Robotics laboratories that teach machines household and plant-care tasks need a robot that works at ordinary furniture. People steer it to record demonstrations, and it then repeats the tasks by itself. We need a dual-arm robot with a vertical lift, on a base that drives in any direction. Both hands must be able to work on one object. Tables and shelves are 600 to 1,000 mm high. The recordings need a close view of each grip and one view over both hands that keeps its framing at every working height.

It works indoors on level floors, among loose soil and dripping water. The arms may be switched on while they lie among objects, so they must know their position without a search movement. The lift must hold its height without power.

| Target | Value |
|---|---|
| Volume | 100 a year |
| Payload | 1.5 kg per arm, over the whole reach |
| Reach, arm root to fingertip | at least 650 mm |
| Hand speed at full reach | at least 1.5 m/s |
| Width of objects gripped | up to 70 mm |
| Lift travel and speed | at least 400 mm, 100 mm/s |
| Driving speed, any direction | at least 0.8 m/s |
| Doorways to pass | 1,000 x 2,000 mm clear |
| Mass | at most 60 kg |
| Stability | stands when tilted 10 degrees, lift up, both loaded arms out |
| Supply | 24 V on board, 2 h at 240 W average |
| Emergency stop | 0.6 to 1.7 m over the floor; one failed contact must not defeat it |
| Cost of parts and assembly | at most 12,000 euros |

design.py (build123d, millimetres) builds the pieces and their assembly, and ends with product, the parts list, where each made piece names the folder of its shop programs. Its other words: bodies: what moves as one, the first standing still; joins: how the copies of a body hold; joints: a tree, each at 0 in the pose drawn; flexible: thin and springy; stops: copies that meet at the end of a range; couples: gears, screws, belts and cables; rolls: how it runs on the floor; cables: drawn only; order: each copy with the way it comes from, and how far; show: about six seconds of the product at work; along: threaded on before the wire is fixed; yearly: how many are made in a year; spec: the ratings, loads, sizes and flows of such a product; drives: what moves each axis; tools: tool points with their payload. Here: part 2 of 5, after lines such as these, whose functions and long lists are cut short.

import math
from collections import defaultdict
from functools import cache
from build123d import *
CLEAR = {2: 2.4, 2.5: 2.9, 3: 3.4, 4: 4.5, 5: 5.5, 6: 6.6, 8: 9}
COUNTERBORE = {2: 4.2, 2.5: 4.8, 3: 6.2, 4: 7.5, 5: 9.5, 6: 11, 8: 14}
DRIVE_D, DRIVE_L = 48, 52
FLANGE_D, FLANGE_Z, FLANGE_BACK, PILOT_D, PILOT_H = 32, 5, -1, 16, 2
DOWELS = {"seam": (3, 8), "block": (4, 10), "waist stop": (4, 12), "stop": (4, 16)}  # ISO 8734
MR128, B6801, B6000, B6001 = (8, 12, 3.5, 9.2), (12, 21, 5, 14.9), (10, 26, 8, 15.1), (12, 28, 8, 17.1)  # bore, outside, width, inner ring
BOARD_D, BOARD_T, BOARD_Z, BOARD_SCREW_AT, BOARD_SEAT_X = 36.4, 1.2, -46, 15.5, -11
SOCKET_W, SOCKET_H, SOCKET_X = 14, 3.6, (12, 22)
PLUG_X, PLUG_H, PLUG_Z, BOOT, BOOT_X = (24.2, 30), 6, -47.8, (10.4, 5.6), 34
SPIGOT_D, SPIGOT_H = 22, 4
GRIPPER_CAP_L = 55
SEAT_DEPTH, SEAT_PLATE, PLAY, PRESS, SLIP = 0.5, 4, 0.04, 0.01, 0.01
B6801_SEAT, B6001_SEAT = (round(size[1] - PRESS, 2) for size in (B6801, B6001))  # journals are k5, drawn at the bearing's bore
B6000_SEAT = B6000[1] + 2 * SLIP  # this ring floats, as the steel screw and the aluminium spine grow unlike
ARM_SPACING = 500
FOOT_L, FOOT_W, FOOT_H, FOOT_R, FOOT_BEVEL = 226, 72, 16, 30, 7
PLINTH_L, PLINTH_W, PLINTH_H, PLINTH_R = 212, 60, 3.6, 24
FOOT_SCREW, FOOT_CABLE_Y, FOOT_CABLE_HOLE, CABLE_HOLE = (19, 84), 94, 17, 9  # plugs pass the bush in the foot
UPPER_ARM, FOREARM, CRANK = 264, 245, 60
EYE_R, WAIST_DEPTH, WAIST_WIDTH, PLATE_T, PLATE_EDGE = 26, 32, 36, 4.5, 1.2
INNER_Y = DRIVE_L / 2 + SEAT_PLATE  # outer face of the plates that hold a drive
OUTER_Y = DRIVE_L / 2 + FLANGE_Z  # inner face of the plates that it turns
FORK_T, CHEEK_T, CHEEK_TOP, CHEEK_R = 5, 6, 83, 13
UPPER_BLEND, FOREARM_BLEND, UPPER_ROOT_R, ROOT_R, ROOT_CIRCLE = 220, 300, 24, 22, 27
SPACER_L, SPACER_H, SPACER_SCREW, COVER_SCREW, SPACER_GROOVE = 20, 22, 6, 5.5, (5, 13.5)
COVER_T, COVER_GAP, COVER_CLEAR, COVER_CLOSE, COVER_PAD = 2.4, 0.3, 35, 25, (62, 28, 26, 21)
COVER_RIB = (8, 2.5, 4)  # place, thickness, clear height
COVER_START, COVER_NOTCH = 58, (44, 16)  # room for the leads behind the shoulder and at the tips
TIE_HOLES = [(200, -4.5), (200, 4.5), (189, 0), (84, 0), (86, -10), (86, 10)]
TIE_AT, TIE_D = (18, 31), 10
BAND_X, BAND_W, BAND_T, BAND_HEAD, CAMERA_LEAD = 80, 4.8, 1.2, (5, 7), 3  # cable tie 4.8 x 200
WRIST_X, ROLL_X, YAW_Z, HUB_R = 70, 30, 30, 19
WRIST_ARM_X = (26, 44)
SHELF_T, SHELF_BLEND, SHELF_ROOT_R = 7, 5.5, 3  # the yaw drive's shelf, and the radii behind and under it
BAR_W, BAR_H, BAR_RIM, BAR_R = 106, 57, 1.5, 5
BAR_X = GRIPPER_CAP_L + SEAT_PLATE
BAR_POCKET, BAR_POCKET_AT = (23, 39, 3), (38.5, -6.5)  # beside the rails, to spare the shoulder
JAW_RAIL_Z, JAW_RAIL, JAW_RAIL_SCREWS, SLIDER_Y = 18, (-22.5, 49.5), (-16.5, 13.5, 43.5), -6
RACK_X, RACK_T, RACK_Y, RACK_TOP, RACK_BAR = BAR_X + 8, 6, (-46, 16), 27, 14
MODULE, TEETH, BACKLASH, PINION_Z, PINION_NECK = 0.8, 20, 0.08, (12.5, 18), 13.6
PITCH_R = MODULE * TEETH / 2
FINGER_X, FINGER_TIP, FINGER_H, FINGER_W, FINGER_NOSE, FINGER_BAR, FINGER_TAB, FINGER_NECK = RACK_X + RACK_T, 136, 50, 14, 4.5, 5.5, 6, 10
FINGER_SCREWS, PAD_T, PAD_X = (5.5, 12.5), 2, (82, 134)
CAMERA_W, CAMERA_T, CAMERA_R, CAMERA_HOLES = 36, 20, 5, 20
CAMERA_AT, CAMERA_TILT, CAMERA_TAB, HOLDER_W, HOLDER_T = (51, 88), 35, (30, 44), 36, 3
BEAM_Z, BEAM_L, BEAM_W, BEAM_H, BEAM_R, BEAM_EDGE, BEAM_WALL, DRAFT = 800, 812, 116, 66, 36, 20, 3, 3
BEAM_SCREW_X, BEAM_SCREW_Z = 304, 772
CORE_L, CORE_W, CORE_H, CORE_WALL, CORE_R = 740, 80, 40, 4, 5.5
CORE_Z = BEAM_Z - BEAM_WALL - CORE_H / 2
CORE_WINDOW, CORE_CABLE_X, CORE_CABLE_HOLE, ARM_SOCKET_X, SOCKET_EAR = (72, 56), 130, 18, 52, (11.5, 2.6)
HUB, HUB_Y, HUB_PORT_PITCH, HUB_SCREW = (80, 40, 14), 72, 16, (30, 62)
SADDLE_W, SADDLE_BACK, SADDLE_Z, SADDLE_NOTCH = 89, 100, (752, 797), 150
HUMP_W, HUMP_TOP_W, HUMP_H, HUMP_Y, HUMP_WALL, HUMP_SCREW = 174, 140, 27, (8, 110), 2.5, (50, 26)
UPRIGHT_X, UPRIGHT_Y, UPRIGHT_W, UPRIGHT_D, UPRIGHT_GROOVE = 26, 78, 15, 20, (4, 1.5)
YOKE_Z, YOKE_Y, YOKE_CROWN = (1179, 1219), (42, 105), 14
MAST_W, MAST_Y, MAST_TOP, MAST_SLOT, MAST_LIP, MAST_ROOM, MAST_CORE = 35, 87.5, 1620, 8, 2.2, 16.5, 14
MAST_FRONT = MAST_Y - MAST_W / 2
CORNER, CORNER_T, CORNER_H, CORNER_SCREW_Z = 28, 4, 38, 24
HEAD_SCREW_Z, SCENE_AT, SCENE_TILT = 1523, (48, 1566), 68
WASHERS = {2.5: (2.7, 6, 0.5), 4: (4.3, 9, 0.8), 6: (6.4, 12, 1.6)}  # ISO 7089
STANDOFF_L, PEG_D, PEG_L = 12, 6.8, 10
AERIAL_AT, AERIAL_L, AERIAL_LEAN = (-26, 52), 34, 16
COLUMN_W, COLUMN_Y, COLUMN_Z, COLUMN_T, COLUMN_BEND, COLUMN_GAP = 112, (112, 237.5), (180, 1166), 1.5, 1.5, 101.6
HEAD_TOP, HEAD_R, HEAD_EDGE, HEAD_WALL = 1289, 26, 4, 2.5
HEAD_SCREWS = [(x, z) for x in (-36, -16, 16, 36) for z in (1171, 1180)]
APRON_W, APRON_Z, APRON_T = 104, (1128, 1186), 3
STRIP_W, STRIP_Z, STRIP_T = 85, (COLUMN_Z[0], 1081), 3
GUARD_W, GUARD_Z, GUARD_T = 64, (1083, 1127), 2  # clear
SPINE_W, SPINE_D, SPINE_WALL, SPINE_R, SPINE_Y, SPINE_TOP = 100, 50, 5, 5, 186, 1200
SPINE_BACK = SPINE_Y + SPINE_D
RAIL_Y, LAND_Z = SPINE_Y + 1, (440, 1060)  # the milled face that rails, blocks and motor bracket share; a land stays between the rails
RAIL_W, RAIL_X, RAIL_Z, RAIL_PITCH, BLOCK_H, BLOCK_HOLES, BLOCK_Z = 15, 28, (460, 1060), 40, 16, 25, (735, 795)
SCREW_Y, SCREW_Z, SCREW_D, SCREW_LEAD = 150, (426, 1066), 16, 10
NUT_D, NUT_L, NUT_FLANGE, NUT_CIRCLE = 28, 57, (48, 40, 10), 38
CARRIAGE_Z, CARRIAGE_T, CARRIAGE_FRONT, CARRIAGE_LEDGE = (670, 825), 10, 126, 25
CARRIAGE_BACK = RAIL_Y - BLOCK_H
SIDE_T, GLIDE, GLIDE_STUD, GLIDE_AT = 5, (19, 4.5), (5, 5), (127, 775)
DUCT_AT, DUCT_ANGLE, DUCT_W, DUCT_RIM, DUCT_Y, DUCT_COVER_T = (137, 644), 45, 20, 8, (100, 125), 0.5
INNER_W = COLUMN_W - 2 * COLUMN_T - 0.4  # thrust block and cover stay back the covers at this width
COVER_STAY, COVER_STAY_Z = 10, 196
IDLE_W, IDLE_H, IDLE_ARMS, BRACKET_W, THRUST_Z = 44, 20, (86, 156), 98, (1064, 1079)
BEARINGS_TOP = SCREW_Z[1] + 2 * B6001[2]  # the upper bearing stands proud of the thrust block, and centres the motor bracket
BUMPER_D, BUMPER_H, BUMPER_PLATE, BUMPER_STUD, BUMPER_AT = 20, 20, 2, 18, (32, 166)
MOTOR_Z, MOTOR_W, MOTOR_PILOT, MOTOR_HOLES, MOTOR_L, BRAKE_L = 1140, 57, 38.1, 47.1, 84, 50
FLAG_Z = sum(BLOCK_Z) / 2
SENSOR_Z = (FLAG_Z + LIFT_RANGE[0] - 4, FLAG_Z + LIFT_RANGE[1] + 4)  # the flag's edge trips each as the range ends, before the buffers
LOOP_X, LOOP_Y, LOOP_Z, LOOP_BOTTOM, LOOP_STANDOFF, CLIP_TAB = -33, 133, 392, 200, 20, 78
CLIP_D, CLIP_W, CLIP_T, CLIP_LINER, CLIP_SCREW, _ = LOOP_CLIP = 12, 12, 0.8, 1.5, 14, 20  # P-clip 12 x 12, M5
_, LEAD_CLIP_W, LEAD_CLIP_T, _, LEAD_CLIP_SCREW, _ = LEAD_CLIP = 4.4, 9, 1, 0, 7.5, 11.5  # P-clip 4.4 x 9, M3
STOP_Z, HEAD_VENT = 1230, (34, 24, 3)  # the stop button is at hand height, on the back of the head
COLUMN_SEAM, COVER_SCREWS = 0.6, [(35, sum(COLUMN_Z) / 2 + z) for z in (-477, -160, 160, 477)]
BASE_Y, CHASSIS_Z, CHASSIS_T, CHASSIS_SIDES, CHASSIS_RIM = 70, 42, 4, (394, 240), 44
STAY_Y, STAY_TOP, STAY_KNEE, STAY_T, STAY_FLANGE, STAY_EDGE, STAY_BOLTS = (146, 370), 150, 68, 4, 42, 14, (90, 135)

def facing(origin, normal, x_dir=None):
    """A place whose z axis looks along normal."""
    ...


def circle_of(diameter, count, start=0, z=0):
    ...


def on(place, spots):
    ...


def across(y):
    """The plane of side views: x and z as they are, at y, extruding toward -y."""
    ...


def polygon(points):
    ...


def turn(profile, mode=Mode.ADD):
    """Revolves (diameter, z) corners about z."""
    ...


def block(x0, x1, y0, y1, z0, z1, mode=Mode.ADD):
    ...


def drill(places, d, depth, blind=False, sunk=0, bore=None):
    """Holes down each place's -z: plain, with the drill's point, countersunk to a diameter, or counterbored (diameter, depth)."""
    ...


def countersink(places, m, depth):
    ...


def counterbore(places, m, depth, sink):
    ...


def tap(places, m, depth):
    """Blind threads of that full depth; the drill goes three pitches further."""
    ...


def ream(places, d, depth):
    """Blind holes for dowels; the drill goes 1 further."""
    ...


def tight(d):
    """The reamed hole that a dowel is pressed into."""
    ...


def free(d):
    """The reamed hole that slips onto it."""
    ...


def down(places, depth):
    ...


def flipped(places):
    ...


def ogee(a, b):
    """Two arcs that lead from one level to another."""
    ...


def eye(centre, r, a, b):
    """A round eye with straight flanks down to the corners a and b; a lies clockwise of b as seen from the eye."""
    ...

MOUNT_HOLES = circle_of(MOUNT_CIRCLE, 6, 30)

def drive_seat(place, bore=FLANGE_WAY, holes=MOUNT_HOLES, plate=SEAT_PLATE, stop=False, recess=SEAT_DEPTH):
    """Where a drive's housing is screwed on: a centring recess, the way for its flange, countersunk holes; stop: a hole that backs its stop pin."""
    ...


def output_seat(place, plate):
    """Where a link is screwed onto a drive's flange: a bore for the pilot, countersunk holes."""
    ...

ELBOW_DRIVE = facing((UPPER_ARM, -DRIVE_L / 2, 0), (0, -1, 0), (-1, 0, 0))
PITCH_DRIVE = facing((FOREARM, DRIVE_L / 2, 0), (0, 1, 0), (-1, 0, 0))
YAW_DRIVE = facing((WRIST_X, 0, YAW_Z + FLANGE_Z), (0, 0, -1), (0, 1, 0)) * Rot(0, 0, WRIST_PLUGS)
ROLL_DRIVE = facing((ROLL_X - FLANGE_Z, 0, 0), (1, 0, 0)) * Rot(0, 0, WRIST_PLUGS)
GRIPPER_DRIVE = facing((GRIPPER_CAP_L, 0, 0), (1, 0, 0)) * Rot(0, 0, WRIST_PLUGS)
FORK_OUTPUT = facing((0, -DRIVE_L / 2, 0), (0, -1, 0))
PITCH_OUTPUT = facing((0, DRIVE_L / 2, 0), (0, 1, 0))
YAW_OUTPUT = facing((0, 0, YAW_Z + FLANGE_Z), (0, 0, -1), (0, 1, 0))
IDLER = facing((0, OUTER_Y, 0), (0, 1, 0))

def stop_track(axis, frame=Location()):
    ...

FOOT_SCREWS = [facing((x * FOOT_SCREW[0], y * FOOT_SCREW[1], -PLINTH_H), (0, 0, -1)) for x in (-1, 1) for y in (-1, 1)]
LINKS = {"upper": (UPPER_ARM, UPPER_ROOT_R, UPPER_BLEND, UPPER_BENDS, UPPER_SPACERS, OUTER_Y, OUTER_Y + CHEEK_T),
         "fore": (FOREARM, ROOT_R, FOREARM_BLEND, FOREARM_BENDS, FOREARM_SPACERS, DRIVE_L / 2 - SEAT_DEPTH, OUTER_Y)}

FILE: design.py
WAIST_Y = WAIST_WIDTH / 2 - PLATE_T


@cache
def link_outline(link, inset=0):
    """Side view of a link: two eyes, blended into a slim waist."""
    length, root, blend = LINKS[link][:3]
    with BuildSketch() as outline:
        Circle(root - inset)
        with Locations((length, 0)):
            Circle(EYE_R - inset)
        with Locations((length / 2, 0)):
            Rectangle(length, WAIST_DEPTH - 2 * inset)
        fillet([v for v in outline.vertices() if 1 < v.X < length - 1 and abs(v.Y) > 1], blend + inset)
    return outline.sketch


def link_face(link, outer, inset=0):
    """Top view of a side plate's inner or outer face, as edges from root to tip."""
    length, _, _, bends, _, *roots = LINKS[link]
    root, waist, tip = (roots[1], WAIST_WIDTH / 2, INNER_Y) if outer else (roots[0], WAIST_Y, DRIVE_L / 2 - SEAT_DEPTH)
    p = [(x, y - inset) for x, y in zip((-EYE_R - 5, *bends, length + EYE_R + 5), (root, root, waist, waist, tip, tip))]
    return [Edge.make_line(p[0], p[1]), *ogee(p[1], p[2]), Edge.make_line(p[2], p[3]), *ogee(p[3], p[4]), Edge.make_line(p[4], p[5])]


def between(one, other):
    return Face(Wire([*one, *other, Edge.make_line(one[0] @ 0, other[0] @ 0), Edge.make_line(one[-1] @ 1, other[-1] @ 1)]))


def plate_screws(link, side):
    return [facing((x + k * SPACER_SCREW, side * WAIST_WIDTH / 2, k * SPACER_SCREW), (0, side, 0)) for x in LINKS[link][4] for k in (-1, 1)]


def cover_screws(link, side):
    return [facing((x, y, side * WAIST_DEPTH / 2), (0, 0, side)) for x in LINKS[link][4] for y in (-COVER_SCREW, COVER_SCREW)]


@cache
def side_plate(link, side):
    plan = between(link_face(link, False), link_face(link, True))
    with BuildPart() as plate:
        extrude(plan if side > 0 else plan.mirror(Plane.XZ), EYE_R + 1, dir=(0, 0, 1), both=True)
        extrude(across(0) * link_outline(link), 2 * EYE_R, dir=(0, side, 0), mode=Mode.INTERSECT)
        outside = [f for f in plate.faces() if f.normal_at().Y * side > 0.5]
        rim = [e for f in outside for e in f.edges() if sum(e in g.edges() for g in outside) == 1]
        chamfer(rim, PLATE_EDGE)
        countersink(plate_screws(link, side), 3, PLATE_T)
    return plate.part


def idler_seat():
    drill(flipped([IDLER]), B6801[1] - 3, CHEEK_T, bore=(B6801_SEAT, B6801[2]))


def spigot_seat(drive):
    drill([drive * Pos(0, 0, SEAT_DEPTH - DRIVE_L)], SPIGOT_D, SEAT_PLATE + SEAT_DEPTH, bore=(DRIVE_D + 0.5, SEAT_DEPTH))


def make_upper_drive_plate():
    with BuildPart() as plate:
        add(side_plate("upper", -1))
        output_seat(FORK_OUTPUT, CHEEK_T)
        stop_track("shoulder")
        drive_seat(ELBOW_DRIVE, stop=True)
    return plate.part


def make_upper_idler_plate():
    with BuildPart() as plate:
        add(side_plate("upper", 1))
        idler_seat()
        spigot_seat(ELBOW_DRIVE)
    return plate.part


def root_screws(side, y):
    return on(facing((0, side * y, 0), (0, side, 0)), circle_of(ROOT_CIRCLE, 4, 45))


def make_forearm_plate(side):
    with BuildPart() as plate:
        add(side_plate("fore", side))
        drill(root_screws(side, OUTER_Y), 4, OUTER_Y - DRIVE_L / 2 + SEAT_DEPTH)
        (drive_seat if side > 0 else spigot_seat)(PITCH_DRIVE)
    return plate.part


def make_forearm_drive_plate():
    return make_forearm_plate(1)


def make_forearm_idler_plate():
    return make_forearm_plate(-1)


def make_spacer_block():
    """The finished lead is laid into its groove, which the rear cover closes."""
    width, depth = SPACER_GROOVE
    with BuildPart() as spacer:
        Box(SPACER_L, 2 * WAIST_Y, SPACER_H)
        tap([facing((k * SPACER_SCREW, side * WAIST_Y, k * SPACER_SCREW), (0, side, 0)) for k in (-1, 1) for side in (-1, 1)], 3, 8.3)
        tap([facing((0, y, side * SPACER_H / 2), (0, 0, side)) for y in (-COVER_SCREW, COVER_SCREW) for side in (-1, 1)], 2.5, 5)
        block(-SPACER_L / 2, SPACER_L / 2, -width / 2, width / 2, SPACER_H / 2 - depth, SPACER_H / 2, Mode.SUBTRACT)
    return spacer.part


def make_link_cover(link, side, front=False):
    """Closes a link between its side plates, on the side of +z or -z."""
    length, root, _, _, spacers = LINKS[link][:5]
    edge = link_face(link, False, COVER_GAP)
    clear = COVER_CLOSE if front else COVER_CLEAR  # the cables pass at the rear
    start = -root - 1 if link == "fore" else clear if front else COVER_START
    with BuildPart() as cover:
        extrude(across(0) * (link_outline(link) - link_outline(link, COVER_T)), OUTER_Y, dir=(0, 1, 0), both=True)
        for x in spacers:
            block(x - SPACER_L / 2, x + SPACER_L / 2, -WAIST_Y, WAIST_Y, side * SPACER_H / 2, side * (WAIST_DEPTH / 2 - 1))
        if link == "fore":  # ribs under the long end
            with BuildSketch(mode=Mode.PRIVATE) as rib:
                add(link_outline(link, 1))
                with Locations((spacers[0] - SPACER_L / 2, side * COVER_RIB[2])):
                    Rectangle(spacers[0], EYE_R, align=(Align.MAX, Align.MIN if side > 0 else Align.MAX), mode=Mode.INTERSECT)
            for y in (-COVER_RIB[0], COVER_RIB[0]):
                extrude(across(y) * rib.sketch, COVER_RIB[1] / 2, dir=(0, 1, 0), both=True)
        if front:  # a raised pad, and holes for cable ties
            x, pad_l, pad_w, pad_z = COVER_PAD
            with BuildSketch(Plane.XY.offset(side * (WAIST_DEPTH / 2 - 1))):
                with Locations((x, 0)):
                    RectangleRounded(pad_l, pad_w, 7)
            extrude(amount=side * (pad_z - WAIST_DEPTH / 2 + 1))
            fillet(cover.edges().filter_by(lambda e: abs(e.center().Z - side * pad_z) < 0.01 and abs(e.center().X - x) < pad_l), 1.5)
            drill([facing((*at, side * EYE_R), (0, 0, side)) for at in TIE_HOLES], 3.5, EYE_R)
        extrude(between(edge, [e.mirror(Plane.XZ) for e in edge]).translate((0, 0, side * COVER_GAP / 2)), EYE_R + 1, dir=(0, 0, side), mode=Mode.INTERSECT)
        block(start, length - clear, -OUTER_Y, OUTER_Y, -EYE_R, EYE_R, Mode.INTERSECT)
        if not front:
            with BuildSketch():
                with Locations((length - clear, 0)):
                    SlotOverall(*COVER_NOTCH)
            extrude(amount=side * EYE_R, mode=Mode.SUBTRACT)
        counterbore(cover_screws(link, side), 2.5, (WAIST_DEPTH - SPACER_H) / 2, 3)
        if link == "fore":
            drill([facing((-root - 1, 0, 0), (-1, 0, 0))], CABLE_HOLE, 6)
    return cover.part


def make_upper_front_cover():
    return make_link_cover("upper", -1, front=True)


def make_upper_rear_cover():
    return make_link_cover("upper", 1)


def make_forearm_cover():
    return make_link_cover("fore", 1)


BAND_Y = next(edge for edge in link_face("upper", True)[2].intersect(Plane.YZ.offset(BAND_X - BAND_W / 2))).Y


def make_cable_tie():
    """Holds the camera's lead to the side of the left upper arm."""
    half, out = WAIST_DEPTH / 2, BAND_Y + CAMERA_LEAD
    inside = polygon([(-BAND_Y, -half), (BAND_Y, -half), (out, -CAMERA_LEAD / 2), (out, CAMERA_LEAD / 2), (BAND_Y, half), (-BAND_Y, half)])
    with BuildPart() as tie:
        with BuildSketch(Plane.YZ.offset(BAND_X)):
            add(inside)
            offset(amount=BAND_T)
            with Locations((out, 0)):
                Rectangle(*BAND_HEAD, align=(Align.MIN, Align.CENTER))
            add(inside, mode=Mode.SUBTRACT)
        extrude(amount=BAND_W / 2, both=True)
    return tie.part


def tie_screw(side):
    return facing((TIE_AT[0], side * (OUTER_Y + CHEEK_T), TIE_AT[1]), (0, side, 0))


def make_cheek(side):
    with BuildPart() as cheek:
        with BuildSketch(across(side * OUTER_Y)) as outline:
            Circle(EYE_R)
            Rectangle(2 * EYE_R, CHEEK_TOP, align=(Align.CENTER, Align.MIN))
            fillet(outline.vertices().group_by(Axis.Y)[-1], CHEEK_R)
        extrude(amount=-side * CHEEK_T)
        chamfer(cheek.edges().group_by(Axis.Y)[-(side > 0)], PLATE_EDGE)
        countersink([*on(Pos(0, 0, CRANK), root_screws(side, OUTER_Y + CHEEK_T)), tie_screw(side)], 4, CHEEK_T)
        if side > 0:
            idler_seat()
        else:
            output_seat(FORK_OUTPUT, CHEEK_T)
            stop_track("elbow")
    return cheek.part


def make_drive_cheek():
    return make_cheek(-1)


def make_idler_cheek():
    return make_cheek(1)


def make_post(d, length, m):
    """A round bar, tapped at both ends."""
    with BuildPart() as post:
        Cylinder(d / 2, length, align=(Align.CENTER, Align.CENTER, Align.MIN))
        tap([Pos(0, 0, length), Rot(180, 0, 0)], m, 2.5 * m)
    return post.part


def make_elbow_tie():
    return make_post(TIE_D, 2 * OUTER_Y, 4)


def make_pitch_bracket():
    """A cheek on the pitch drive and a shelf for the yaw drive; the neck between them is rounded behind the shelf and under it."""
    shelf, side = YAW_Z + FLANGE_Z - SEAT_PLATE, OUTER_Y + FORK_T
    near, far = WRIST_ARM_X
    heel, top = near - SHELF_BLEND, shelf + SHELF_T
    with BuildPart() as bracket:
        with BuildSketch(Plane.XY.offset(top)):
            with Locations((heel, OUTER_Y - SHELF_BLEND)):
                Rectangle(far - heel, SHELF_BLEND, align=Align.MIN)
                Circle(SHELF_BLEND, mode=Mode.SUBTRACT)
        extrude(amount=SHELF_T + SHELF_ROOT_R, dir=(0, 0, -1))
        with BuildSketch(Plane.YZ):
            RectangleRounded(2 * OUTER_Y, 2 * shelf, SHELF_ROOT_R)
        extrude(amount=far, mode=Mode.SUBTRACT)
        extrude(across(side) * eye((0, 0), HUB_R, (far, shelf - 5), (heel, top)), FORK_T, dir=(0, -1, 0))
        with BuildSketch(across(side)):
            Polygon((heel, top), (far, shelf - 5), (far, top), align=None)
        extrude(amount=FORK_T, dir=(0, -1, 0))
        with BuildSketch(Plane.XY.offset(shelf)):
            add(eye((WRIST_X, 0), EYE_R, (far, side), (near, OUTER_Y - 6)))
            Polygon((near, OUTER_Y - 6), (far, side), (near, side), align=None)
        extrude(amount=SHELF_T, dir=(0, 0, 1))
        output_seat(PITCH_OUTPUT, FORK_T)
        drive_seat(YAW_DRIVE, recess=SHELF_T - SEAT_PLATE)
    return bracket.part


def make_yaw_bracket():
    back, front, under = ROLL_X - FLANGE_Z - SEAT_DEPTH, ROLL_X - FLANGE_Z + SEAT_PLATE, YAW_Z - FORK_T
    with BuildPart() as bracket:
        with BuildSketch(Plane.XY.offset(under)):
            Circle(HUB_R)
            Rectangle(front, 2 * HUB_R, align=(Align.MIN, Align.CENTER))
        extrude(amount=FORK_T)
        with BuildSketch(Plane.YZ.offset(back)):
            add(eye((0, 0), EYE_R, (HUB_R, under), (-HUB_R, under)))
        extrude(amount=front - back, dir=(1, 0, 0))
        output_seat(YAW_OUTPUT, FORK_T)
        drive_seat(ROLL_DRIVE, stop=True)
    return bracket.part


# ======== Gripper; the parts of the upper jaw are drawn shut, and the lower jaw is the same turned half round x

GRIPPER_MOUNT = [MOUNT_HOLES[k] for k in (0, 1, 3, 4)]
RAIL_SCREWS = [facing((BAR_X, y, JAW_RAIL_Z), (1, 0, 0)) for y in JAW_RAIL_SCREWS]
SLIDER_SCREWS = [facing((RACK_X, SLIDER_Y + y, JAW_RAIL_Z + z), (1, 0, 0)) for y in (-6.5, 6.5) for z in (-6, 6)]  # miniature rail 7, long carriage
FINGER_HOLES = [Pos(RACK_X + RACK_T / 2, y, RACK_TOP) for y in FINGER_SCREWS]
TAB_SCREWS = [facing((BAR_X, y, CAMERA_TAB[1] - 6), (1, 0, 0)) for y in (-9, 9)]
HALF_TURN = Rot(180, 0, 0)
WRIST_CAMERA = Pos(CAMERA_AT[0], 0, CAMERA_AT[1]) * Rot(0, CAMERA_TILT, 0) * facing((0, 0, 0), (1, 0, 0))
CAMERA_SCREWS = flipped([Pos(x, 0, 0) for x in (-CAMERA_HOLES / 2, CAMERA_HOLES / 2)])


def make_gripper_body():
    back = GRIPPER_CAP_L - SEAT_DEPTH
    with BuildPart() as body:
        with BuildSketch(Plane.YZ.offset(back)):
            RectangleRounded(BAR_W, BAR_H, BAR_R)
        extrude(amount=RACK_X - 0.5 - back)
        with BuildSketch(Plane.YZ.offset(back)) as tab:
            Rectangle(*CAMERA_TAB, align=(Align.CENTER, Align.MIN))
            Rectangle(BAR_W / 2, BAR_H)
            fillet(tab.vertices().filter_by(lambda v: v.Y > 1 and abs(v.X) < BAR_W / 4 - 1), 3.5)
        extrude(amount=BAR_X - back)
        with BuildSketch(Plane.YZ.offset(BAR_X)):
            RectangleRounded(BAR_W - 2 * BAR_RIM, BAR_H - 2 * BAR_RIM, BAR_R - BAR_RIM)
        extrude(amount=RACK_X - BAR_X, mode=Mode.SUBTRACT)
        with BuildSketch(Plane.YZ.offset(BAR_X)):
            with Locations(BAR_POCKET_AT, -Vector(BAR_POCKET_AT)):
                RectangleRounded(*BAR_POCKET[:2], 5.5)
        extrude(amount=-BAR_POCKET[2], mode=Mode.SUBTRACT)
        drive_seat(GRIPPER_DRIVE, bore=22, holes=GRIPPER_MOUNT)
        drill(RAIL_SCREWS + on(HALF_TURN, RAIL_SCREWS), 2, BAR_X - back)
        drill(TAB_SCREWS, 3, BAR_X - back)
    return body.part


def make_rail(length, width, height, holes, hole, head, sink):
    """A profile rail along x on z = 0."""
    with BuildPart() as rail:
        with BuildSketch(Plane.YZ):
            Rectangle(width, height, align=(Align.CENTER, Align.MIN))
            with Locations((-width / 2, 0.7 * height), (width / 2, 0.7 * height)):
                Rectangle(0.16 * width, 0.25 * height, mode=Mode.SUBTRACT)
        extrude(amount=length)
        drill([Pos(x, 0, height) for x in holes], hole, height, bore=(head, sink))
    return rail.part


def make_slider(length, width, height, gap, rail_w, rail_h, holes, m, deep):
    """The ball carriage of such a rail, about x = 0."""
    with BuildPart() as slider:
        with BuildSketch(Plane.YZ):
            with Locations((0, gap)):
                Rectangle(width, height - gap, align=(Align.CENTER, Align.MIN))
            Rectangle(rail_w + 0.08, rail_h + 0.04, align=(Align.CENTER, Align.MIN), mode=Mode.SUBTRACT)
            with Locations((-rail_w / 2, 0.7 * rail_h), (rail_w / 2, 0.7 * rail_h)):
                Rectangle(0.16 * rail_w - 0.08, 0.25 * rail_h - 0.08)
        extrude(amount=length / 2, both=True)
        drill([Pos(x, y, height) for x, y in holes], m, deep)
    return slider.part


JAW_SLIDER_HOLES = [(x, y) for x in (-6.5, 6.5) for y in (-6, 6)]
RACK_GAPS = [k * math.pi * MODULE for k in range(-17, 3)]


def make_jaw_rail():
    return make_rail(JAW_RAIL[1] - JAW_RAIL[0], 7, 4.8, [6 + 15 * k for k in range(5)], 2.4, 4.2, 2.3)


def make_jaw_slider():
    return make_slider(30.8, 17, RACK_X - BAR_X, 1.5, 7, 4.8, JAW_SLIDER_HOLES, 2, 2.6)


def make_rack(teeth=True):
    tip, root, slope = PITCH_R - MODULE, PITCH_R + 1.25 * MODULE, math.tan(math.radians(20))
    half, neck = (math.pi * MODULE / 2 + BACKLASH) / 2, SLIDER_Y - 11
    with BuildPart() as rack:
        with BuildSketch(Plane.YZ.offset(RACK_X)) as outline:
            Polygon((RACK_Y[0], tip), (RACK_Y[1], tip), (RACK_Y[1], RACK_TOP), (neck, RACK_TOP), (neck, RACK_BAR), (RACK_Y[0], RACK_BAR), align=None)
            fillet(outline.vertices().filter_by(lambda v: abs(v.X - neck) + abs(v.Y - RACK_BAR) < 0.01), 5.5)
            if teeth:
                with Locations(*((y, 0) for y in RACK_GAPS)):
                    Polygon((-half - MODULE * slope, tip), (half + MODULE * slope, tip), (half - 1.25 * MODULE * slope, root), (1.25 * MODULE * slope - half, root), align=None, mode=Mode.SUBTRACT)
        extrude(amount=RACK_T)
        counterbore(down(SLIDER_SCREWS, -RACK_T), 2, RACK_T, 2)
        tap(FINGER_HOLES, 3, 7)
    return rack.part


def finger_outline():
    with BuildSketch() as outline:
        add(eye((FINGER_TIP - FINGER_NOSE, 0), FINGER_NOSE, (FINGER_X + FINGER_BAR + 2, FINGER_H / 2), (FINGER_X + FINGER_BAR + 2, -FINGER_H / 2)))
        with Locations((FINGER_X, 0)):
            Rectangle(FINGER_BAR + 2, FINGER_H, align=(Align.MIN, Align.CENTER))
    return outline.sketch


def finger_window():
    heel = FINGER_X + FINGER_BAR
    with BuildSketch() as window:
        Polygon((heel, FINGER_BAR - FINGER_H / 2 - 1), (FINGER_TIP - 11, 0), (heel, FINGER_H / 2 + 1 - FINGER_BAR), align=None)
        fillet(window.vertices(), 2.5)
    return window.sketch


def make_finger():
    heel, outside = FINGER_X + FINGER_BAR, PAD_T + FINGER_W
    with BuildPart() as finger:
        extrude(across(PAD_T) * finger_outline(), FINGER_W, dir=(0, 1, 0))
        extrude(across(PAD_T) * finger_window(), FINGER_W, dir=(0, 1, 0), mode=Mode.SUBTRACT)
        with BuildSketch():  # thinner toward the tip
            Polygon((heel + 2, outside), (FINGER_TIP + 1, PAD_T + 5.5), (FINGER_TIP + 1, outside), align=None)
        extrude(amount=FINGER_H, both=True, mode=Mode.SUBTRACT)
        with BuildSketch(across(PAD_T)):  # the neck, and the tab that lies on the rack
            neck, top = FINGER_X + FINGER_NECK, RACK_TOP + FINGER_TAB
            Polygon((FINGER_X, FINGER_H / 2 - 4), (neck, FINGER_H / 2 - 4), (neck, RACK_TOP + 1), (heel - 1, top), (RACK_X, top), (RACK_X, RACK_TOP), (FINGER_X, RACK_TOP), align=None)
        extrude(amount=FINGER_W, dir=(0, 1, 0))
        block(FINGER_X, FINGER_X + 0.5, PAD_T, outside, -FINGER_H / 2, PITCH_R + 2, Mode.SUBTRACT)  # passes over pinion and lower rack
        drill(down(FINGER_HOLES, -FINGER_TAB), CLEAR[3], FINGER_TAB)
    return finger.part


def make_finger_pad():
    """Covers the tip and both bars, so that a handle is held at places far apart."""
    with BuildPart() as pad:
        with BuildSketch():
            with Locations((PAD_X[0], 0)):
                Rectangle(PAD_X[1] - PAD_X[0], FINGER_H, align=(Align.MIN, Align.CENTER))
            add(finger_outline(), mode=Mode.INTERSECT)
            add(finger_window(), mode=Mode.SUBTRACT)
        extrude(amount=PAD_T, dir=(0, 0, 1))
    return pad.part


def make_camera():
    """Stereo depth camera; its back, with two M3, lies on z = 0."""
    with BuildPart() as camera:
        with BuildSketch():
            RectangleRounded(CAMERA_W, CAMERA_W, CAMERA_R)
        extrude(amount=CAMERA_T)
        fillet(camera.edges().filter_by(Plane.XY), 1)
        add(make_camera_glass(False), mode=Mode.SUBTRACT)
        drill(CAMERA_SCREWS, 3, 6)
        extrude(Plane(USB_PLUG) * usb_tongue(), -6, mode=Mode.SUBTRACT)
    return camera.part


@cache
def make_camera_glass(lenses=True):
    with BuildPart() as glass:
        with BuildSketch(Plane.XY.offset(CAMERA_T)):
            RectangleRounded(CAMERA_W - 4, CAMERA_W - 4, CAMERA_R - 2)
        extrude(amount=-2)
        if lenses:
            drill([Pos(x, 0, CAMERA_T) for x in (-9, 9)], 5, 1.2, sunk=7)
    return glass.part


USB_PLUG = facing((CAMERA_W / 2, 0, 9), (1, 0, 0))


def usb_tongue():
    with BuildSketch() as tongue:
        SlotOverall(8.3, 2.5)  # USB-C
    return tongue.sketch


def make_usb_plug(length):
    with BuildPart() as plug:
        extrude(usb_tongue(), -6)
        with BuildSketch():
            RectangleRounded(13, 8, 3)
        extrude(amount=length - 8)
        turn([(0, length - 8), (7, length - 8), (5, length), (0, length)])
    return plug.part


def camera_point(camera, up, out):
    """A point of a camera's middle plane, as (forward, height)."""
    p = (camera * Pos(0, up, out)).position
    return p.X, p.Z


def make_wrist_holder():
    at = lambda up, out: camera_point(WRIST_CAMERA, up, out)
    low, foot = -CAMERA_W / 2 - 0.3, BAR_H / 2
    with BuildPart() as holder:
        with BuildSketch(across(HOLDER_W / 2)):
            Polygon((BAR_X, foot), (BAR_X + 7, foot), at(low, CAMERA_T + 1), at(low, 0), at(7, 0), at(7, -HOLDER_T), at(low - HOLDER_T, -HOLDER_T), (GRIPPER_CAP_L - 2, CAMERA_TAB[1] + 1), (BAR_X, CAMERA_TAB[1] + 1), align=None)
            Polygon(at(low - HOLDER_T, 2), (GRIPPER_CAP_L + 0.5, CAMERA_TAB[1] + 4.5), (BAR_X + 0.5, CAMERA_TAB[1] + 4.5), at(low - HOLDER_T, CAMERA_T - 2), align=None, mode=Mode.SUBTRACT)
        extrude(amount=HOLDER_W, dir=(0, -1, 0))
        counterbore(down(TAB_SCREWS, -8), 3, 8, 4)
        drill(down(on(WRIST_CAMERA, CAMERA_SCREWS), -HOLDER_T), CLEAR[3], HOLDER_T)
    return holder.part


# ======== Beam and mast, in the robot's own coordinates

UP, DOWN, FRONT, BACK, LEFT, RIGHT = (0, 0, 1), (0, 0, -1), (0, -1, 0), (0, 1, 0), (-1, 0, 0), (1, 0, 0)
CORE_TOP = CORE_Z + CORE_H / 2
ARM_BASES = {side: Pos(way * ARM_SPACING / 2, 0, CORE_TOP + PLINTH_H) * Rot(0, 0, -90) for side, way in (("right", -1), ("left", 1))}
CORE_SCREWS = [facing((x, CORE_W / 2 - CORE_WALL, CORE_Z + z), FRONT) for x in (-14, 14) for z in (-9, 9)]

CORE_FOOT_SCREWS = [spot for base in ARM_BASES.values() for spot in down(on(base, FOOT_SCREWS), -CORE_WALL)]
BEAM_SCREWS = [facing((x, -CORE_W / 2, BEAM_SCREW_Z), FRONT) for x in (-BEAM_SCREW_X, BEAM_SCREW_X)]
HUMP_SCREWS = [Pos(x, HUMP_SCREW[1], BEAM_Z + HUMP_H) for x in (-HUMP_SCREW[0], HUMP_SCREW[0])]
UPRIGHTS = [Pos(x, UPRIGHT_Y, 0) for x in (-UPRIGHT_X, UPRIGHT_X)]
SADDLE_HOLES = [(y, z) for y in (52, 92) for z in (SADDLE_Z[0] + 9, SADDLE_Z[1] - 9)]
CARRIAGE_HOLES = [(CARRIAGE_BACK - CARRIAGE_T / 2, z) for z in (CARRIAGE_Z[0] + 12, *BLOCK_Z, sum(BLOCK_Z) / 2)] + [(CARRIAGE_FRONT + 10, CARRIAGE_Z[0] + 12)]
CORE_BOTTOM = CORE_Z - CORE_H / 2
CORE_CABLE_WAYS = [facing((x, 0, CORE_BOTTOM), DOWN) for x in (-CORE_CABLE_X, CORE_CABLE_X)]
# Each arm is unplugged under the beam, and its leads then draw out through the bushes with their plugs on
SOCKET_BASE = BOARD_Z - BOARD_T + SOCKET_EAR[1]
ARM_SOCKETS = {side: Rot(0, 0, angle) * Pos(ARM_SOCKET_X, 0, CORE_BOTTOM - SOCKET_BASE) for side, angle in (("right", 180), ("left", 0))}
SOCKET_SCREWS = [facing((sum(SOCKET_X) / 2, y, SOCKET_BASE), DOWN) for y in (-SOCKET_EAR[0], SOCKET_EAR[0])]
SOCKET_CLIP = facing((BOOT_X + 0.5 + LEAD_CLIP_W / 2, LEAD_CLIP_SCREW, SOCKET_BASE), DOWN, BACK)  # grips the lead, and keeps the plug from backing out
HUB_PLACE = Pos(0, HUB_Y, SADDLE_Z[0] - HUB[2] / 2)
HUB_SCREWS = [facing((x, HUB_SCREW[1], SADDLE_Z[0]), DOWN) for x in (-HUB_SCREW[0], HUB_SCREW[0])]
HUB_PORTS = {**{name: HUB_PLACE * facing((k * HUB_PORT_PITCH, -HUB[1] / 2, 0), FRONT) for k, name in enumerate(("right", "scene", "left"), -1)}, "uplink": HUB_PLACE * facing((HUB[0] / 2, 0, 0), RIGHT)}
BEAM_SPACER = WASHERS[4][2] + STANDOFF_L  # from the core to the cover's front wall


def side_screws(holes, side):
    return [facing((side * SADDLE_W / 2, y, z), (side, 0, 0)) for y, z in holes]


def make_beam_core():
    with BuildPart() as core:
        with BuildSketch(Plane.YZ):
            with Locations((0, CORE_Z)):
                RectangleRounded(CORE_W, CORE_H, CORE_R)
                RectangleRounded(CORE_W - 2 * CORE_WALL, CORE_H - 2 * CORE_WALL, CORE_R - CORE_WALL, mode=Mode.SUBTRACT)
        extrude(amount=CORE_L / 2, both=True)
        with BuildSketch(Plane.XY.offset(CORE_TOP)):  # the waist drives and their plugs hang through these
            with Locations((-ARM_SPACING / 2 + 8, 0), (ARM_SPACING / 2 + 8, 0)):
                SlotOverall(*CORE_WINDOW)
        extrude(amount=-CORE_WALL, mode=Mode.SUBTRACT)
        drill([base * Pos(0, FOOT_CABLE_Y, -PLINTH_H) for base in ARM_BASES.values()], FOOT_CABLE_HOLE + 1, CORE_WALL)
        drill(CORE_FOOT_SCREWS, CLEAR[5], CORE_WALL)
        drill(down(CORE_FOOT_SCREWS, CORE_WALL - CORE_H), 10, CORE_WALL)
        drill(CORE_SCREWS, CLEAR[6], CORE_WALL)
        drill(down(CORE_SCREWS, CORE_WALL - CORE_W), 11, CORE_WALL)
        drill(CORE_CABLE_WAYS, CORE_CABLE_HOLE, CORE_WALL)
        drill([place * screw for place in ARM_SOCKETS.values() for screw in (*SOCKET_SCREWS, SOCKET_CLIP)], 3, CORE_WALL)
        drill(BEAM_SCREWS + down(HUMP_SCREWS, HUMP_H + BEAM_WALL), 4, CORE_WALL)
    return core.part


def tub(outline, z0, z1, draft, edge):
    """The body that a sheet is formed over: an outline at z0, drafted up to z1, with a round top edge."""
    with BuildPart() as body:
        extrude(outline.translate((0, 0, z0)), z1 - z0, dir=UP, taper=draft)
        fillet(body.edges().group_by(Axis.Z)[-1], edge)
    return body.part


@cache
def beam_body(inset=0):
    with BuildSketch() as outline:
        RectangleRounded(BEAM_L - 2 * inset, BEAM_W - 2 * inset, BEAM_R - inset)
    return tub(outline.face(), BEAM_Z - BEAM_H, BEAM_Z - inset, DRAFT, BEAM_EDGE - inset)


def make_beam_cover():
    with BuildPart() as cover:
        add(beam_body())
        add(beam_body(BEAM_WALL), mode=Mode.SUBTRACT)
        with BuildSketch(Plane.XY.offset(BEAM_Z)):  # the feet pass through whole, so they stand on the core however thick the sheet stays
            with Locations((-ARM_SPACING / 2, 0), (ARM_SPACING / 2, 0)):
                RectangleRounded(FOOT_L + 2, FOOT_W + 2, FOOT_R + 1)
        extrude(amount=-BEAM_WALL - 1, mode=Mode.SUBTRACT)
        with BuildSketch(Plane.XY.offset(BEAM_Z)):  # the saddle and the cables come in here
            with Locations((0, BEAM_W / 2)):
                RectangleRounded(SADDLE_NOTCH, BEAM_W - CORE_W + 6, 6)
        extrude(amount=-BEAM_H, mode=Mode.SUBTRACT)
        drill(down(HUMP_SCREWS, HUMP_H), CLEAR[5], BEAM_WALL)
        drill(down(BEAM_SCREWS, -(BEAM_W - CORE_W) / 2), CLEAR[4], 6)
    return cover.part


def make_hump():
    top, foot = BEAM_Z + HUMP_H, BEAM_Z - BEAM_H
    with BuildPart() as hump:
        for inset, mode in ((0, Mode.ADD), (HUMP_WALL, Mode.SUBTRACT)):
            w, t = HUMP_W / 2 - inset, HUMP_TOP_W / 2 - inset / 2
            with BuildPart(mode=mode) as body:
                with BuildSketch(across(HUMP_Y[0] + inset)) as section:
                    Polygon((-w, foot), (w, foot), (w, BEAM_Z - 4 - inset / 3), (t, top - inset), (-t, top - inset), (-w, BEAM_Z - 4 - inset / 3), align=None)
                    fillet(section.vertices().filter_by_position(Axis.Y, foot + 1, top), 16 - inset)
                extrude(amount=HUMP_Y[1] - HUMP_Y[0] - inset, dir=BACK)
                fillet(body.edges().group_by(Axis.Y)[0].filter_by_position(Axis.Z, foot + 1, top), 12 - inset)
        block(-HUMP_W, HUMP_W, 0, BEAM_W / 2 + 0.6, foot, BEAM_Z - BEAM_EDGE, Mode.SUBTRACT)
        add(beam_body(-0.6), mode=Mode.SUBTRACT)
        with BuildSketch(Plane.XY.offset(BEAM_Z)):
            with Locations(*((s.position.X, s.position.Y) for s in HUMP_SCREWS)):
                Circle(6)
        extrude(amount=HUMP_H - 1)
        counterbore(HUMP_SCREWS, 4, HUMP_H, 4.5)
        with BuildSketch(Plane.XY.offset(top)):
            with Locations(*UPRIGHTS):
                Rectangle(UPRIGHT_W + 1, UPRIGHT_D + 1)
        extrude(amount=-HUMP_WALL - 1, mode=Mode.SUBTRACT)
    return hump.part


UPRIGHT_SCREWS = [place * facing((0, 0, SADDLE_Z[0]), DOWN) for place in UPRIGHTS]


def make_saddle():
    """Joins the core to the carriage's side plates and carries the uprights."""
    with BuildPart() as saddle:
        block(-SADDLE_W / 2, SADDLE_W / 2, CORE_W / 2, SADDLE_BACK, *SADDLE_Z)
        with BuildSketch(Plane.XY.offset(SADDLE_Z[0])):
            with Locations((0, 78)):
                RectangleRounded(32, 32, 8.5)
        extrude(amount=SADDLE_Z[1] - SADDLE_Z[0], mode=Mode.SUBTRACT)
        tap(down(CORE_SCREWS, CORE_WALL), 6, 15)
        tap(side_screws(SADDLE_HOLES, -1) + side_screws(SADDLE_HOLES, 1), 5, 8.5)
        counterbore(UPRIGHT_SCREWS, 6, SADDLE_Z[1] - SADDLE_Z[0], 17)
        tap(HUB_SCREWS, 3, 7.5)
    return saddle.part


def upright_section():
    (w, deep), x, y = UPRIGHT_GROOVE, UPRIGHT_W / 2, UPRIGHT_D / 2
    half = [(-x, -y + 1), (-x + 1, -y), (-w / 2 - 0.5, -y), (-w / 2 + 0.5, deep - y), (w / 2 - 0.5, deep - y), (w / 2 + 0.5, -y), (x - 1, -y), (x, -y + 1)]
    return half + [(-a, -b) for a, b in half]


UPRIGHT_L = YOKE_Z[0] - SADDLE_Z[1]


def make_upright():
    with BuildPart() as upright:
        extrude(polygon(upright_section()), UPRIGHT_L, dir=UP)
        tap([Pos(0, 0, UPRIGHT_L), HALF_TURN], 6, 15)
    return upright.part


YOKE_SCREWS = on(Pos(0, 0, YOKE_Z[1]), UPRIGHTS)
CORNER_FOOT = Pos(0, MAST_FRONT - 17, YOKE_Z[1])
MAST_SCREW = facing((0, MAST_Y, YOKE_Z[1] - YOKE_CROWN - 2), DOWN)
AERIAL = Pos(*AERIAL_AT, YOKE_Z[1])


def make_yoke():
    half, arch = UPRIGHT_X + UPRIGHT_W / 2, UPRIGHT_X - UPRIGHT_W / 2
    with BuildPart() as yoke:
        with BuildSketch(across(YOKE_Y[1])) as outline:
            with Locations((0, YOKE_Z[0])):
                Rectangle(2 * half, YOKE_Z[1] - YOKE_Z[0], align=(Align.CENTER, Align.MIN))
                fillet(outline.vertices().group_by(Axis.Y)[-1], 1.5)
                SlotOverall(2 * (YOKE_Z[1] - YOKE_CROWN - YOKE_Z[0]), 2 * arch, rotation=90, mode=Mode.SUBTRACT)
        extrude(amount=YOKE_Y[1] - YOKE_Y[0])
        counterbore(YOKE_SCREWS, 6, YOKE_Z[1] - YOKE_Z[0], 7)
        counterbore([MAST_SCREW], 8, YOKE_CROWN + 2, 4)
        drill([CORNER_FOOT], 6, YOKE_CROWN + 1)
        tap([AERIAL], 4, 8)
    return yoke.part


def mast_section():
    """Square profile with a slot of 8 in each side."""
    h, s, room, core = MAST_W / 2, MAST_SLOT / 2 + 0.1, MAST_ROOM / 2, MAST_CORE / 2
    side = [(1.5 - h, -h), (-s, -h), (-s, MAST_LIP - h), (-room, MAST_LIP - h), (-room, -room - 2.5), (2.5 - core, -core), (core - 2.5, -core),
            (room, -room - 2.5), (room, MAST_LIP - h), (s, MAST_LIP - h), (s, -h), (h - 1.5, -h)]
    return [p for c, n in ((1, 0), (0, 1), (-1, 0), (0, -1)) for p in ((c * x - n * y, n * x + c * y) for x, y in side)]


MAST_L = MAST_TOP - YOKE_Z[1]


def make_mast():
    with BuildPart() as mast:
        extrude(polygon(mast_section()), MAST_L, dir=UP)
        tap([HALF_TURN], 8, 20)
        drill([Pos(0, 0, MAST_L)], PEG_D, PEG_L + 2, blind=True)
    return mast.part


def make_mast_cap():
    """Its peg is ribbed, but drawn smooth"""
    with BuildPart() as cap:
        with BuildSketch():
            RectangleRounded(MAST_W, MAST_W, 2.5)
        extrude(amount=3)
        fillet(cap.edges().group_by(Axis.Z)[-1], 1.5)
        turn([(0, 0), (PEG_D + 0.08, 0), (PEG_D + 0.08, 1 - PEG_L), (PEG_D - 1, -PEG_L), (0, -PEG_L)])
    return cap.part


CORNER_SCREW = facing((0, MAST_FRONT, YOKE_Z[1] + CORNER_SCREW_Z), FRONT)
HEAD_SCREW = facing((0, MAST_FRONT, HEAD_SCREW_Z), FRONT)
SCENE_FRAME = Pos(-SCENE_AT[0], 0, SCENE_AT[1]) * Rot(0, SCENE_TILT, 0) * facing((0, 0, 0), (1, 0, 0))
FORWARD = Rot(0, 0, -90)


def make_corner_bracket():
    with BuildPart() as corner:
        with BuildSketch(Plane.YZ):
            with Locations((MAST_FRONT, YOKE_Z[1])):
                Polygon((0, 0), (0, CORNER_H), (-CORNER_T, CORNER_H), (-CORNER, CORNER_T), (-CORNER, 0), align=None)
        extrude(amount=CORNER / 2, both=True)
        block(2.5 - CORNER / 2, CORNER / 2 - 2.5, MAST_FRONT - CORNER, MAST_FRONT - CORNER_T, YOKE_Z[1] + CORNER_T, YOKE_Z[1] + CORNER_H, Mode.SUBTRACT)
        drill(down([CORNER_SCREW], -CORNER_T), CLEAR[8], CORNER_T)
        drill(down([CORNER_FOOT], -CORNER_T), CLEAR[6], CORNER_T)
    return corner.part


def make_slot_nut(m):
    """Behind the lips of a slot of 8; z = 0 is the profile's face."""
    with BuildPart() as nut:
        with BuildSketch(Plane.XZ):
            Polygon((-3.9, -0.8), (-3.9, -MAST_LIP), (-7.8, -MAST_LIP), (-7.8, -6), (-6, -7.5), (6, -7.5), (7.8, -6), (7.8, -MAST_LIP), (3.9, -MAST_LIP), (3.9, -0.8), align=None)
        extrude(amount=10, both=True)
        drill([Pos()], m, 8)
    return nut.part


def make_scene_holder():
    """Drawn with x forward, like the arms."""
    at = lambda up, out: camera_point(SCENE_FRAME, up, out)
    back, low, heel = -MAST_FRONT, HEAD_SCREW_Z - 9, at(-CAMERA_W / 2 - 0.3, 0)
    with BuildPart() as holder:
        with BuildSketch(across(MAST_W / 2)):
            Polygon((back, low), (back + CORNER_T, low), (back + CORNER_T, heel[1] - 3), heel, at(7, 0), at(7, -HOLDER_T), (back, at(7, -HOLDER_T)[1] - 9.5), align=None)
        extrude(amount=MAST_W, dir=(0, -1, 0))
        drill([facing((back + CORNER_T, 0, HEAD_SCREW_Z), RIGHT)], CLEAR[6], CORNER_T)
        drill(down(on(SCENE_FRAME, CAMERA_SCREWS), -HOLDER_T - 2), CLEAR[3], HOLDER_T + 2, bore=(COUNTERBORE[3] + 0.5, 2))
    return holder.part


def make_aerial():
    with BuildPart() as aerial:
        turn([(0, -7), (4, -7), (4, 0), (9, 0), (9, 5), (0, 5)])
        with Locations(Pos(0, 0, 3) * Rot(0, -AERIAL_LEAN, 0)):
            Cylinder(4, AERIAL_L - 4, align=(Align.CENTER, Align.CENTER, Align.MIN))
        fillet(aerial.edges().sort_by(Axis.Z)[-1], 3)
    return aerial.part


# ======== Lift

STRIP_BACK, APRON_FRONT = COLUMN_Y[0] + STRIP_T, COLUMN_Y[0] + HEAD_WALL
SPINE_MIDDLE = SPINE_Y + SPINE_D / 2
IDLE_Z = (SCREW_Z[0] - IDLE_H, SCREW_Z[0])
RAIL_HOLES = [RAIL_PITCH * (k + 0.5) for k in range((RAIL_Z[1] - RAIL_Z[0]) // RAIL_PITCH)]
SEAT_WALL, SEAT_START = SPINE_Y + SPINE_WALL - RAIL_Y, IDLE_Z[0] - 2
LIFT_RAIL_SCREWS = [facing((x, RAIL_Y, RAIL_Z[0] + z), FRONT) for x in (-RAIL_X, RAIL_X) for z in RAIL_HOLES]
LIFT_SLIDER_HOLES = [(x, y) for x in (-BLOCK_HOLES / 2, BLOCK_HOLES / 2) for y in (-BLOCK_HOLES / 2, BLOCK_HOLES / 2)]
BLOCK_SCREWS = [facing((x + a, CARRIAGE_BACK - CARRIAGE_T, z + b), FRONT) for x in (-RAIL_X, RAIL_X) for z in BLOCK_Z for a, b in LIFT_SLIDER_HOLES]
NUT_SCREWS = on(facing((0, SCREW_Y, CARRIAGE_Z[0]), DOWN), circle_of(NUT_CIRCLE, 4, 45))
IDLE_SCREWS = [facing((x, RAIL_Y, sum(IDLE_Z) / 2), BACK) for x in (-13, 13)]
THRUST_SCREWS = [facing((x, RAIL_Y, sum(THRUST_Z) / 2), BACK) for x in (-36, -12, 12, 36)]
IDLE_DOWELS, THRUST_DOWELS = ([facing((x, RAIL_Y, sum(heights) / 2), BACK) for x in (-24, 24)] for heights in (IDLE_Z, THRUST_Z))
BRACKET_SCREWS = [facing((x, RAIL_Y, z), BACK) for x in (-36, 36) for z in (BEARINGS_TOP + 12, MOTOR_Z - 22)]
BUMPERS = [Pos(x, BUMPER_AT[1], IDLE_Z[1]) for x in (-BUMPER_AT[0], BUMPER_AT[0])]
COVER_STAY_SCREWS = [facing((x, STRIP_BACK, COVER_STAY_Z), FRONT) for x in (-30, 30)]
STOP_BUTTON = facing((0, SPINE_BACK + HEAD_WALL, STOP_Z), BACK)
MOTOR_SCREWS = [Pos(x, SCREW_Y + y, MOTOR_Z) for x in (-MOTOR_HOLES / 2, MOTOR_HOLES / 2) for y in (-MOTOR_HOLES / 2, MOTOR_HOLES / 2)]
STRIP_SCREWS = [facing((x, STRIP_BACK, z), FRONT) for x, z in ((-UPRIGHT_X, sum(THRUST_Z) / 2), (UPRIGHT_X, sum(THRUST_Z) / 2), (-14, sum(IDLE_Z) / 2), (14, sum(IDLE_Z) / 2))]
APRON_SCREWS = [facing((x, APRON_FRONT + APRON_T, MOTOR_Z - 6), FRONT) for x in (-UPRIGHT_X - 4, UPRIGHT_X + 4)]
HEAD_FRONT_SCREWS = [facing((x, COLUMN_Y[0], z), FRONT) for x, z in HEAD_SCREWS]
HEAD_REAR_SCREWS = [facing((x, SPINE_BACK, SPINE_TOP - 12), BACK) for x in (-30, 30)]
COLUMN_SCREWS = [facing((way * x, SPINE_BACK, z), BACK) for way in (-1, 1) for x, z in COVER_SCREWS]
SENSOR_SCREWS = [Pos(0, y, 0) for y in (-8, 8)]
SENSORS = [facing((0, SPINE_Y, z), FRONT) for z in SENSOR_Z]
FLAG = facing((0, CARRIAGE_BACK, FLAG_Z), BACK)  # a steel screw's head, which the end switches see at 1; the ball nut passes at 7, over three times their range
GUARD_SCREWS = [facing((x, APRON_FRONT + APRON_T, sum(GUARD_Z) / 2), FRONT) for x in (6 - GUARD_W / 2, GUARD_W / 2 - 6)]
FIXED_CLIP = facing((LOOP_X + CLIP_SCREW, SPINE_Y, LOOP_Z - 37), FRONT)
MOVING_CLIP = facing((SADDLE_W / 2, LOOP_Y + CLIP_SCREW, CARRIAGE_Z[0] - CLIP_TAB + 10), LEFT)
SPINE_CABLE_WAYS = {25: [facing((0, SPINE_Y, CHASSIS_Z + 20), FRONT)], 18: [facing((LOOP_X, SPINE_Y, LOOP_Z), FRONT)], 7: [sensor * Pos(0, -26, 0) for sensor in SENSORS]}
STAY_HOLES = [facing((SPINE_W / 2, SPINE_MIDDLE + y, z), RIGHT) for y in (-14, 14) for z in STAY_BOLTS]


def make_spine():
    with BuildPart() as spine:
        with BuildSketch(Plane.XY.offset(CHASSIS_Z)):
            with Locations((0, SPINE_MIDDLE)):
                RectangleRounded(SPINE_W, SPINE_D, SPINE_R + 1)
                RectangleRounded(SPINE_W - 2 * SPINE_WALL, SPINE_D - 2 * SPINE_WALL, 1, mode=Mode.SUBTRACT)
        extrude(amount=SPINE_TOP - CHASSIS_Z)
        with BuildSketch(across(RAIL_Y)):  # milled flat in one set-up; each rail is pushed against an edge of the land
            with Locations((0, SEAT_START)):
                Rectangle(SPINE_W, SPINE_TOP - SEAT_START, align=(Align.CENTER, Align.MIN))
            with Locations((0, sum(LAND_Z) / 2)):
                Rectangle(2 * RAIL_X - RAIL_W, LAND_Z[1] - LAND_Z[0], mode=Mode.SUBTRACT)
        extrude(amount=RAIL_Y - SPINE_Y, mode=Mode.SUBTRACT)
        drill(down(IDLE_DOWELS + THRUST_DOWELS, -SEAT_WALL), free(DOWELS["block"][0]), SEAT_WALL)
        drill(LIFT_RAIL_SCREWS + [sensor * screw for sensor in SENSORS for screw in SENSOR_SCREWS], 3, SPINE_WALL)
        inside = IDLE_SCREWS + THRUST_SCREWS + BRACKET_SCREWS
        drill(down(inside, -SEAT_WALL), CLEAR[5], SEAT_WALL)
        drill(down(inside, RAIL_Y - SPINE_BACK), 10, SPINE_WALL)  # for the key
        drill(COLUMN_SCREWS + HEAD_REAR_SCREWS, 4, SPINE_WALL)
        drill([FIXED_CLIP], 5, SPINE_WALL)
        drill(STAY_HOLES, CLEAR[6], SPINE_WALL)
        drill(down(STAY_HOLES, SPINE_W - SPINE_WALL), CLEAR[6], SPINE_WALL)
        for d, places in SPINE_CABLE_WAYS.items():
            drill(places, d, SPINE_WALL)
    return spine.part


def make_lift_rail():
    return make_rail(RAIL_Z[1] - RAIL_Z[0], RAIL_W, 10, RAIL_HOLES, 3.5, 6, 4.5)


def make_lift_slider():
    return make_slider(58.8, 32, BLOCK_H, 4, RAIL_W, 10, LIFT_SLIDER_HOLES, 3, 4.6)


NUT_SEAT = NUT_L - NUT_FLANGE[2] + 1


def make_carriage():
    with BuildPart() as carriage:
        block(-SADDLE_W / 2, SADDLE_W / 2, CARRIAGE_BACK - CARRIAGE_T, CARRIAGE_BACK, *CARRIAGE_Z)
        block(-SADDLE_W / 2, SADDLE_W / 2, CARRIAGE_FRONT, CARRIAGE_BACK, CARRIAGE_Z[0], CARRIAGE_Z[0] + CARRIAGE_LEDGE)
        drill([facing((0, SCREW_Y, CARRIAGE_Z[0]), DOWN)], NUT_D + 0.1, NUT_SEAT)
        tap(NUT_SCREWS, 5, 12)
        counterbore(BLOCK_SCREWS, 3, CARRIAGE_T, 4)
        tap(side_screws(CARRIAGE_HOLES, -1) + side_screws(CARRIAGE_HOLES, 1), 5, 8.5)
        drill([FLAG], 5, CARRIAGE_T)
    return carriage.part


# The leads leave the column in a slot of the left side plate, between two covers: x runs along this duct, up and forward, and z out of the plate's inner face
DUCT = facing((SADDLE_W / 2, *DUCT_AT), LEFT, (0, -math.cos(math.radians(DUCT_ANGLE)), math.sin(math.radians(DUCT_ANGLE))))


def beside_duct(y, offset):
    """The point (y, z) of the line that runs so far above the duct's middle."""
    slope = math.radians(DUCT_ANGLE)
    return y, DUCT_AT[1] + (DUCT_AT[0] - y) * math.tan(slope) + offset / math.cos(slope)


DUCT_EDGE = DUCT_W / 2 + DUCT_RIM
DUCT_SCREWS = [facing((SADDLE_W / 2, *beside_duct(y, way * (DUCT_EDGE - DUCT_RIM / 2))), LEFT) for y in (DUCT_Y[0] + 5, DUCT_Y[1] - 4) for way in (-1, 1)]
SIDE_BACK, TAB_Z = CARRIAGE_BACK + 4, CARRIAGE_Z[0] - CLIP_TAB
SIDE_TOP = [(SIDE_BACK, BLOCK_Z[1] + 12), (SADDLE_BACK + 20, SADDLE_Z[1]), (CORE_W / 2 + 3, SADDLE_Z[1]), (CORE_W / 2 + 3, SADDLE_Z[0])]
SIDE_OUTLINES = {-1: [*SIDE_TOP, (SADDLE_BACK + 6, SADDLE_Z[0]), (CARRIAGE_FRONT, CARRIAGE_Z[0]), (SIDE_BACK, CARRIAGE_Z[0])],
                 1: [*SIDE_TOP, (DUCT_Y[0], SADDLE_Z[0]), *(beside_duct(y, -DUCT_EDGE) for y in DUCT_Y), (DUCT_Y[1], TAB_Z), (SIDE_BACK, TAB_Z)]}
DUCT_L = 70


def make_side_plate(side):
    """Reaches from the carriage through a slot of the column to the saddle."""
    with BuildPart() as plate:
        with BuildSketch(Plane.YZ.offset(side * SADDLE_W / 2)) as outline:
            Polygon(*SIDE_OUTLINES[side], align=None)
            fillet(outline.vertices(), 3)
        extrude(amount=side * SIDE_T)
        if side > 0:  # this plate reaches lower, to carry the cable loop and its duct
            drill([MOVING_CLIP], 5, SIDE_T)
            with BuildSketch(Plane(DUCT)):
                with Locations((DUCT_L / 2, 0)):
                    SlotCenterToCenter(DUCT_L, DUCT_W)
            extrude(amount=-SIDE_T, mode=Mode.SUBTRACT)
            drill(DUCT_SCREWS, CLEAR[2.5], SIDE_T)
        countersink(down(side_screws(SADDLE_HOLES + CARRIAGE_HOLES, side), -SIDE_T), 5, SIDE_T)
        drill(down(side_screws([GLIDE_AT], side), -SIDE_T), GLIDE_STUD[0], SIDE_T)
    return plate.part


def make_duct_cover():
    """Two shut the leads in where they pass the edges of strip and column cover. The inner one stands on washers, which makes the duct 5.5 deep."""
    with BuildPart() as cover:
        with BuildSketch(Plane.YZ.offset(SADDLE_W / 2)) as outline:
            Polygon(*(beside_duct(y, -DUCT_EDGE) for y in DUCT_Y), *(beside_duct(y, DUCT_EDGE) for y in DUCT_Y[::-1]), align=None)
            fillet(outline.vertices(), 3)
        extrude(amount=-DUCT_COVER_T)
        drill(down(DUCT_SCREWS, -DUCT_COVER_T), CLEAR[2.5], DUCT_COVER_T)
    return cover.part


def make_glide():
    """Runs 0.5 inside a column cover: a hand on the cover can't push its lip onto the side plate."""
    with BuildPart() as glide:
        Cylinder(GLIDE[0] / 2, GLIDE[1], align=(Align.CENTER, Align.CENTER, Align.MIN))
        fillet(glide.edges().sort_by(Axis.Z)[-1], 2)
        Cylinder(GLIDE_STUD[0] / 2, GLIDE_STUD[1], align=(Align.CENTER, Align.CENTER, Align.MAX))
    return glide.part


def make_right_side_plate():
    return make_side_plate(-1)


def make_left_side_plate():
    return make_side_plate(1)


BLOCK_DOWEL_DEPTH = DOWELS["block"][1] - SEAT_WALL


def make_idle_block():
    width, front = IDLE_ARMS
    with BuildPart() as idle:
        with BuildSketch(Plane.XY.offset(IDLE_Z[0])) as outline:
            with Locations((0, RAIL_Y)):
                Rectangle(IDLE_W, RAIL_Y - STRIP_BACK, align=(Align.CENTER, Align.MAX))
                Rectangle(width, RAIL_Y - front, align=(Align.CENTER, Align.MAX))  # the arms carry the bumpers
            fillet(outline.vertices().filter_by(lambda v: abs(abs(v.X) - IDLE_W / 2) + abs(v.Y - front) < 0.01), 8.5)
        extrude(amount=IDLE_H)
        drill([Pos(0, SCREW_Y, IDLE_Z[1])], B6000[1] - 4, IDLE_H, bore=(B6000_SEAT, B6000[2] + 1))
        drill(BUMPERS, 6, IDLE_H)
        tap(IDLE_SCREWS, 5, 13.5)
        ream(IDLE_DOWELS, tight(DOWELS["block"][0]), BLOCK_DOWEL_DEPTH)
        tap(STRIP_SCREWS[2:], 3, 8)
    return idle.part


def make_thrust_block():
    with BuildPart() as thrust:
        block(-INNER_W / 2, INNER_W / 2, STRIP_BACK, RAIL_Y, *THRUST_Z)
        drill([Pos(0, SCREW_Y, THRUST_Z[1])], B6001[1] - 4, THRUST_Z[1] - THRUST_Z[0], bore=(B6001_SEAT, THRUST_Z[1] - SCREW_Z[1]))
        tap(THRUST_SCREWS, 5, 13.5)
        ream(THRUST_DOWELS, tight(DOWELS["block"][0]), BLOCK_DOWEL_DEPTH)
        tap(STRIP_SCREWS[:2], 3, 8)
    return thrust.part


BRACKET_PILOT = B6001[1] + 2 * SLIP
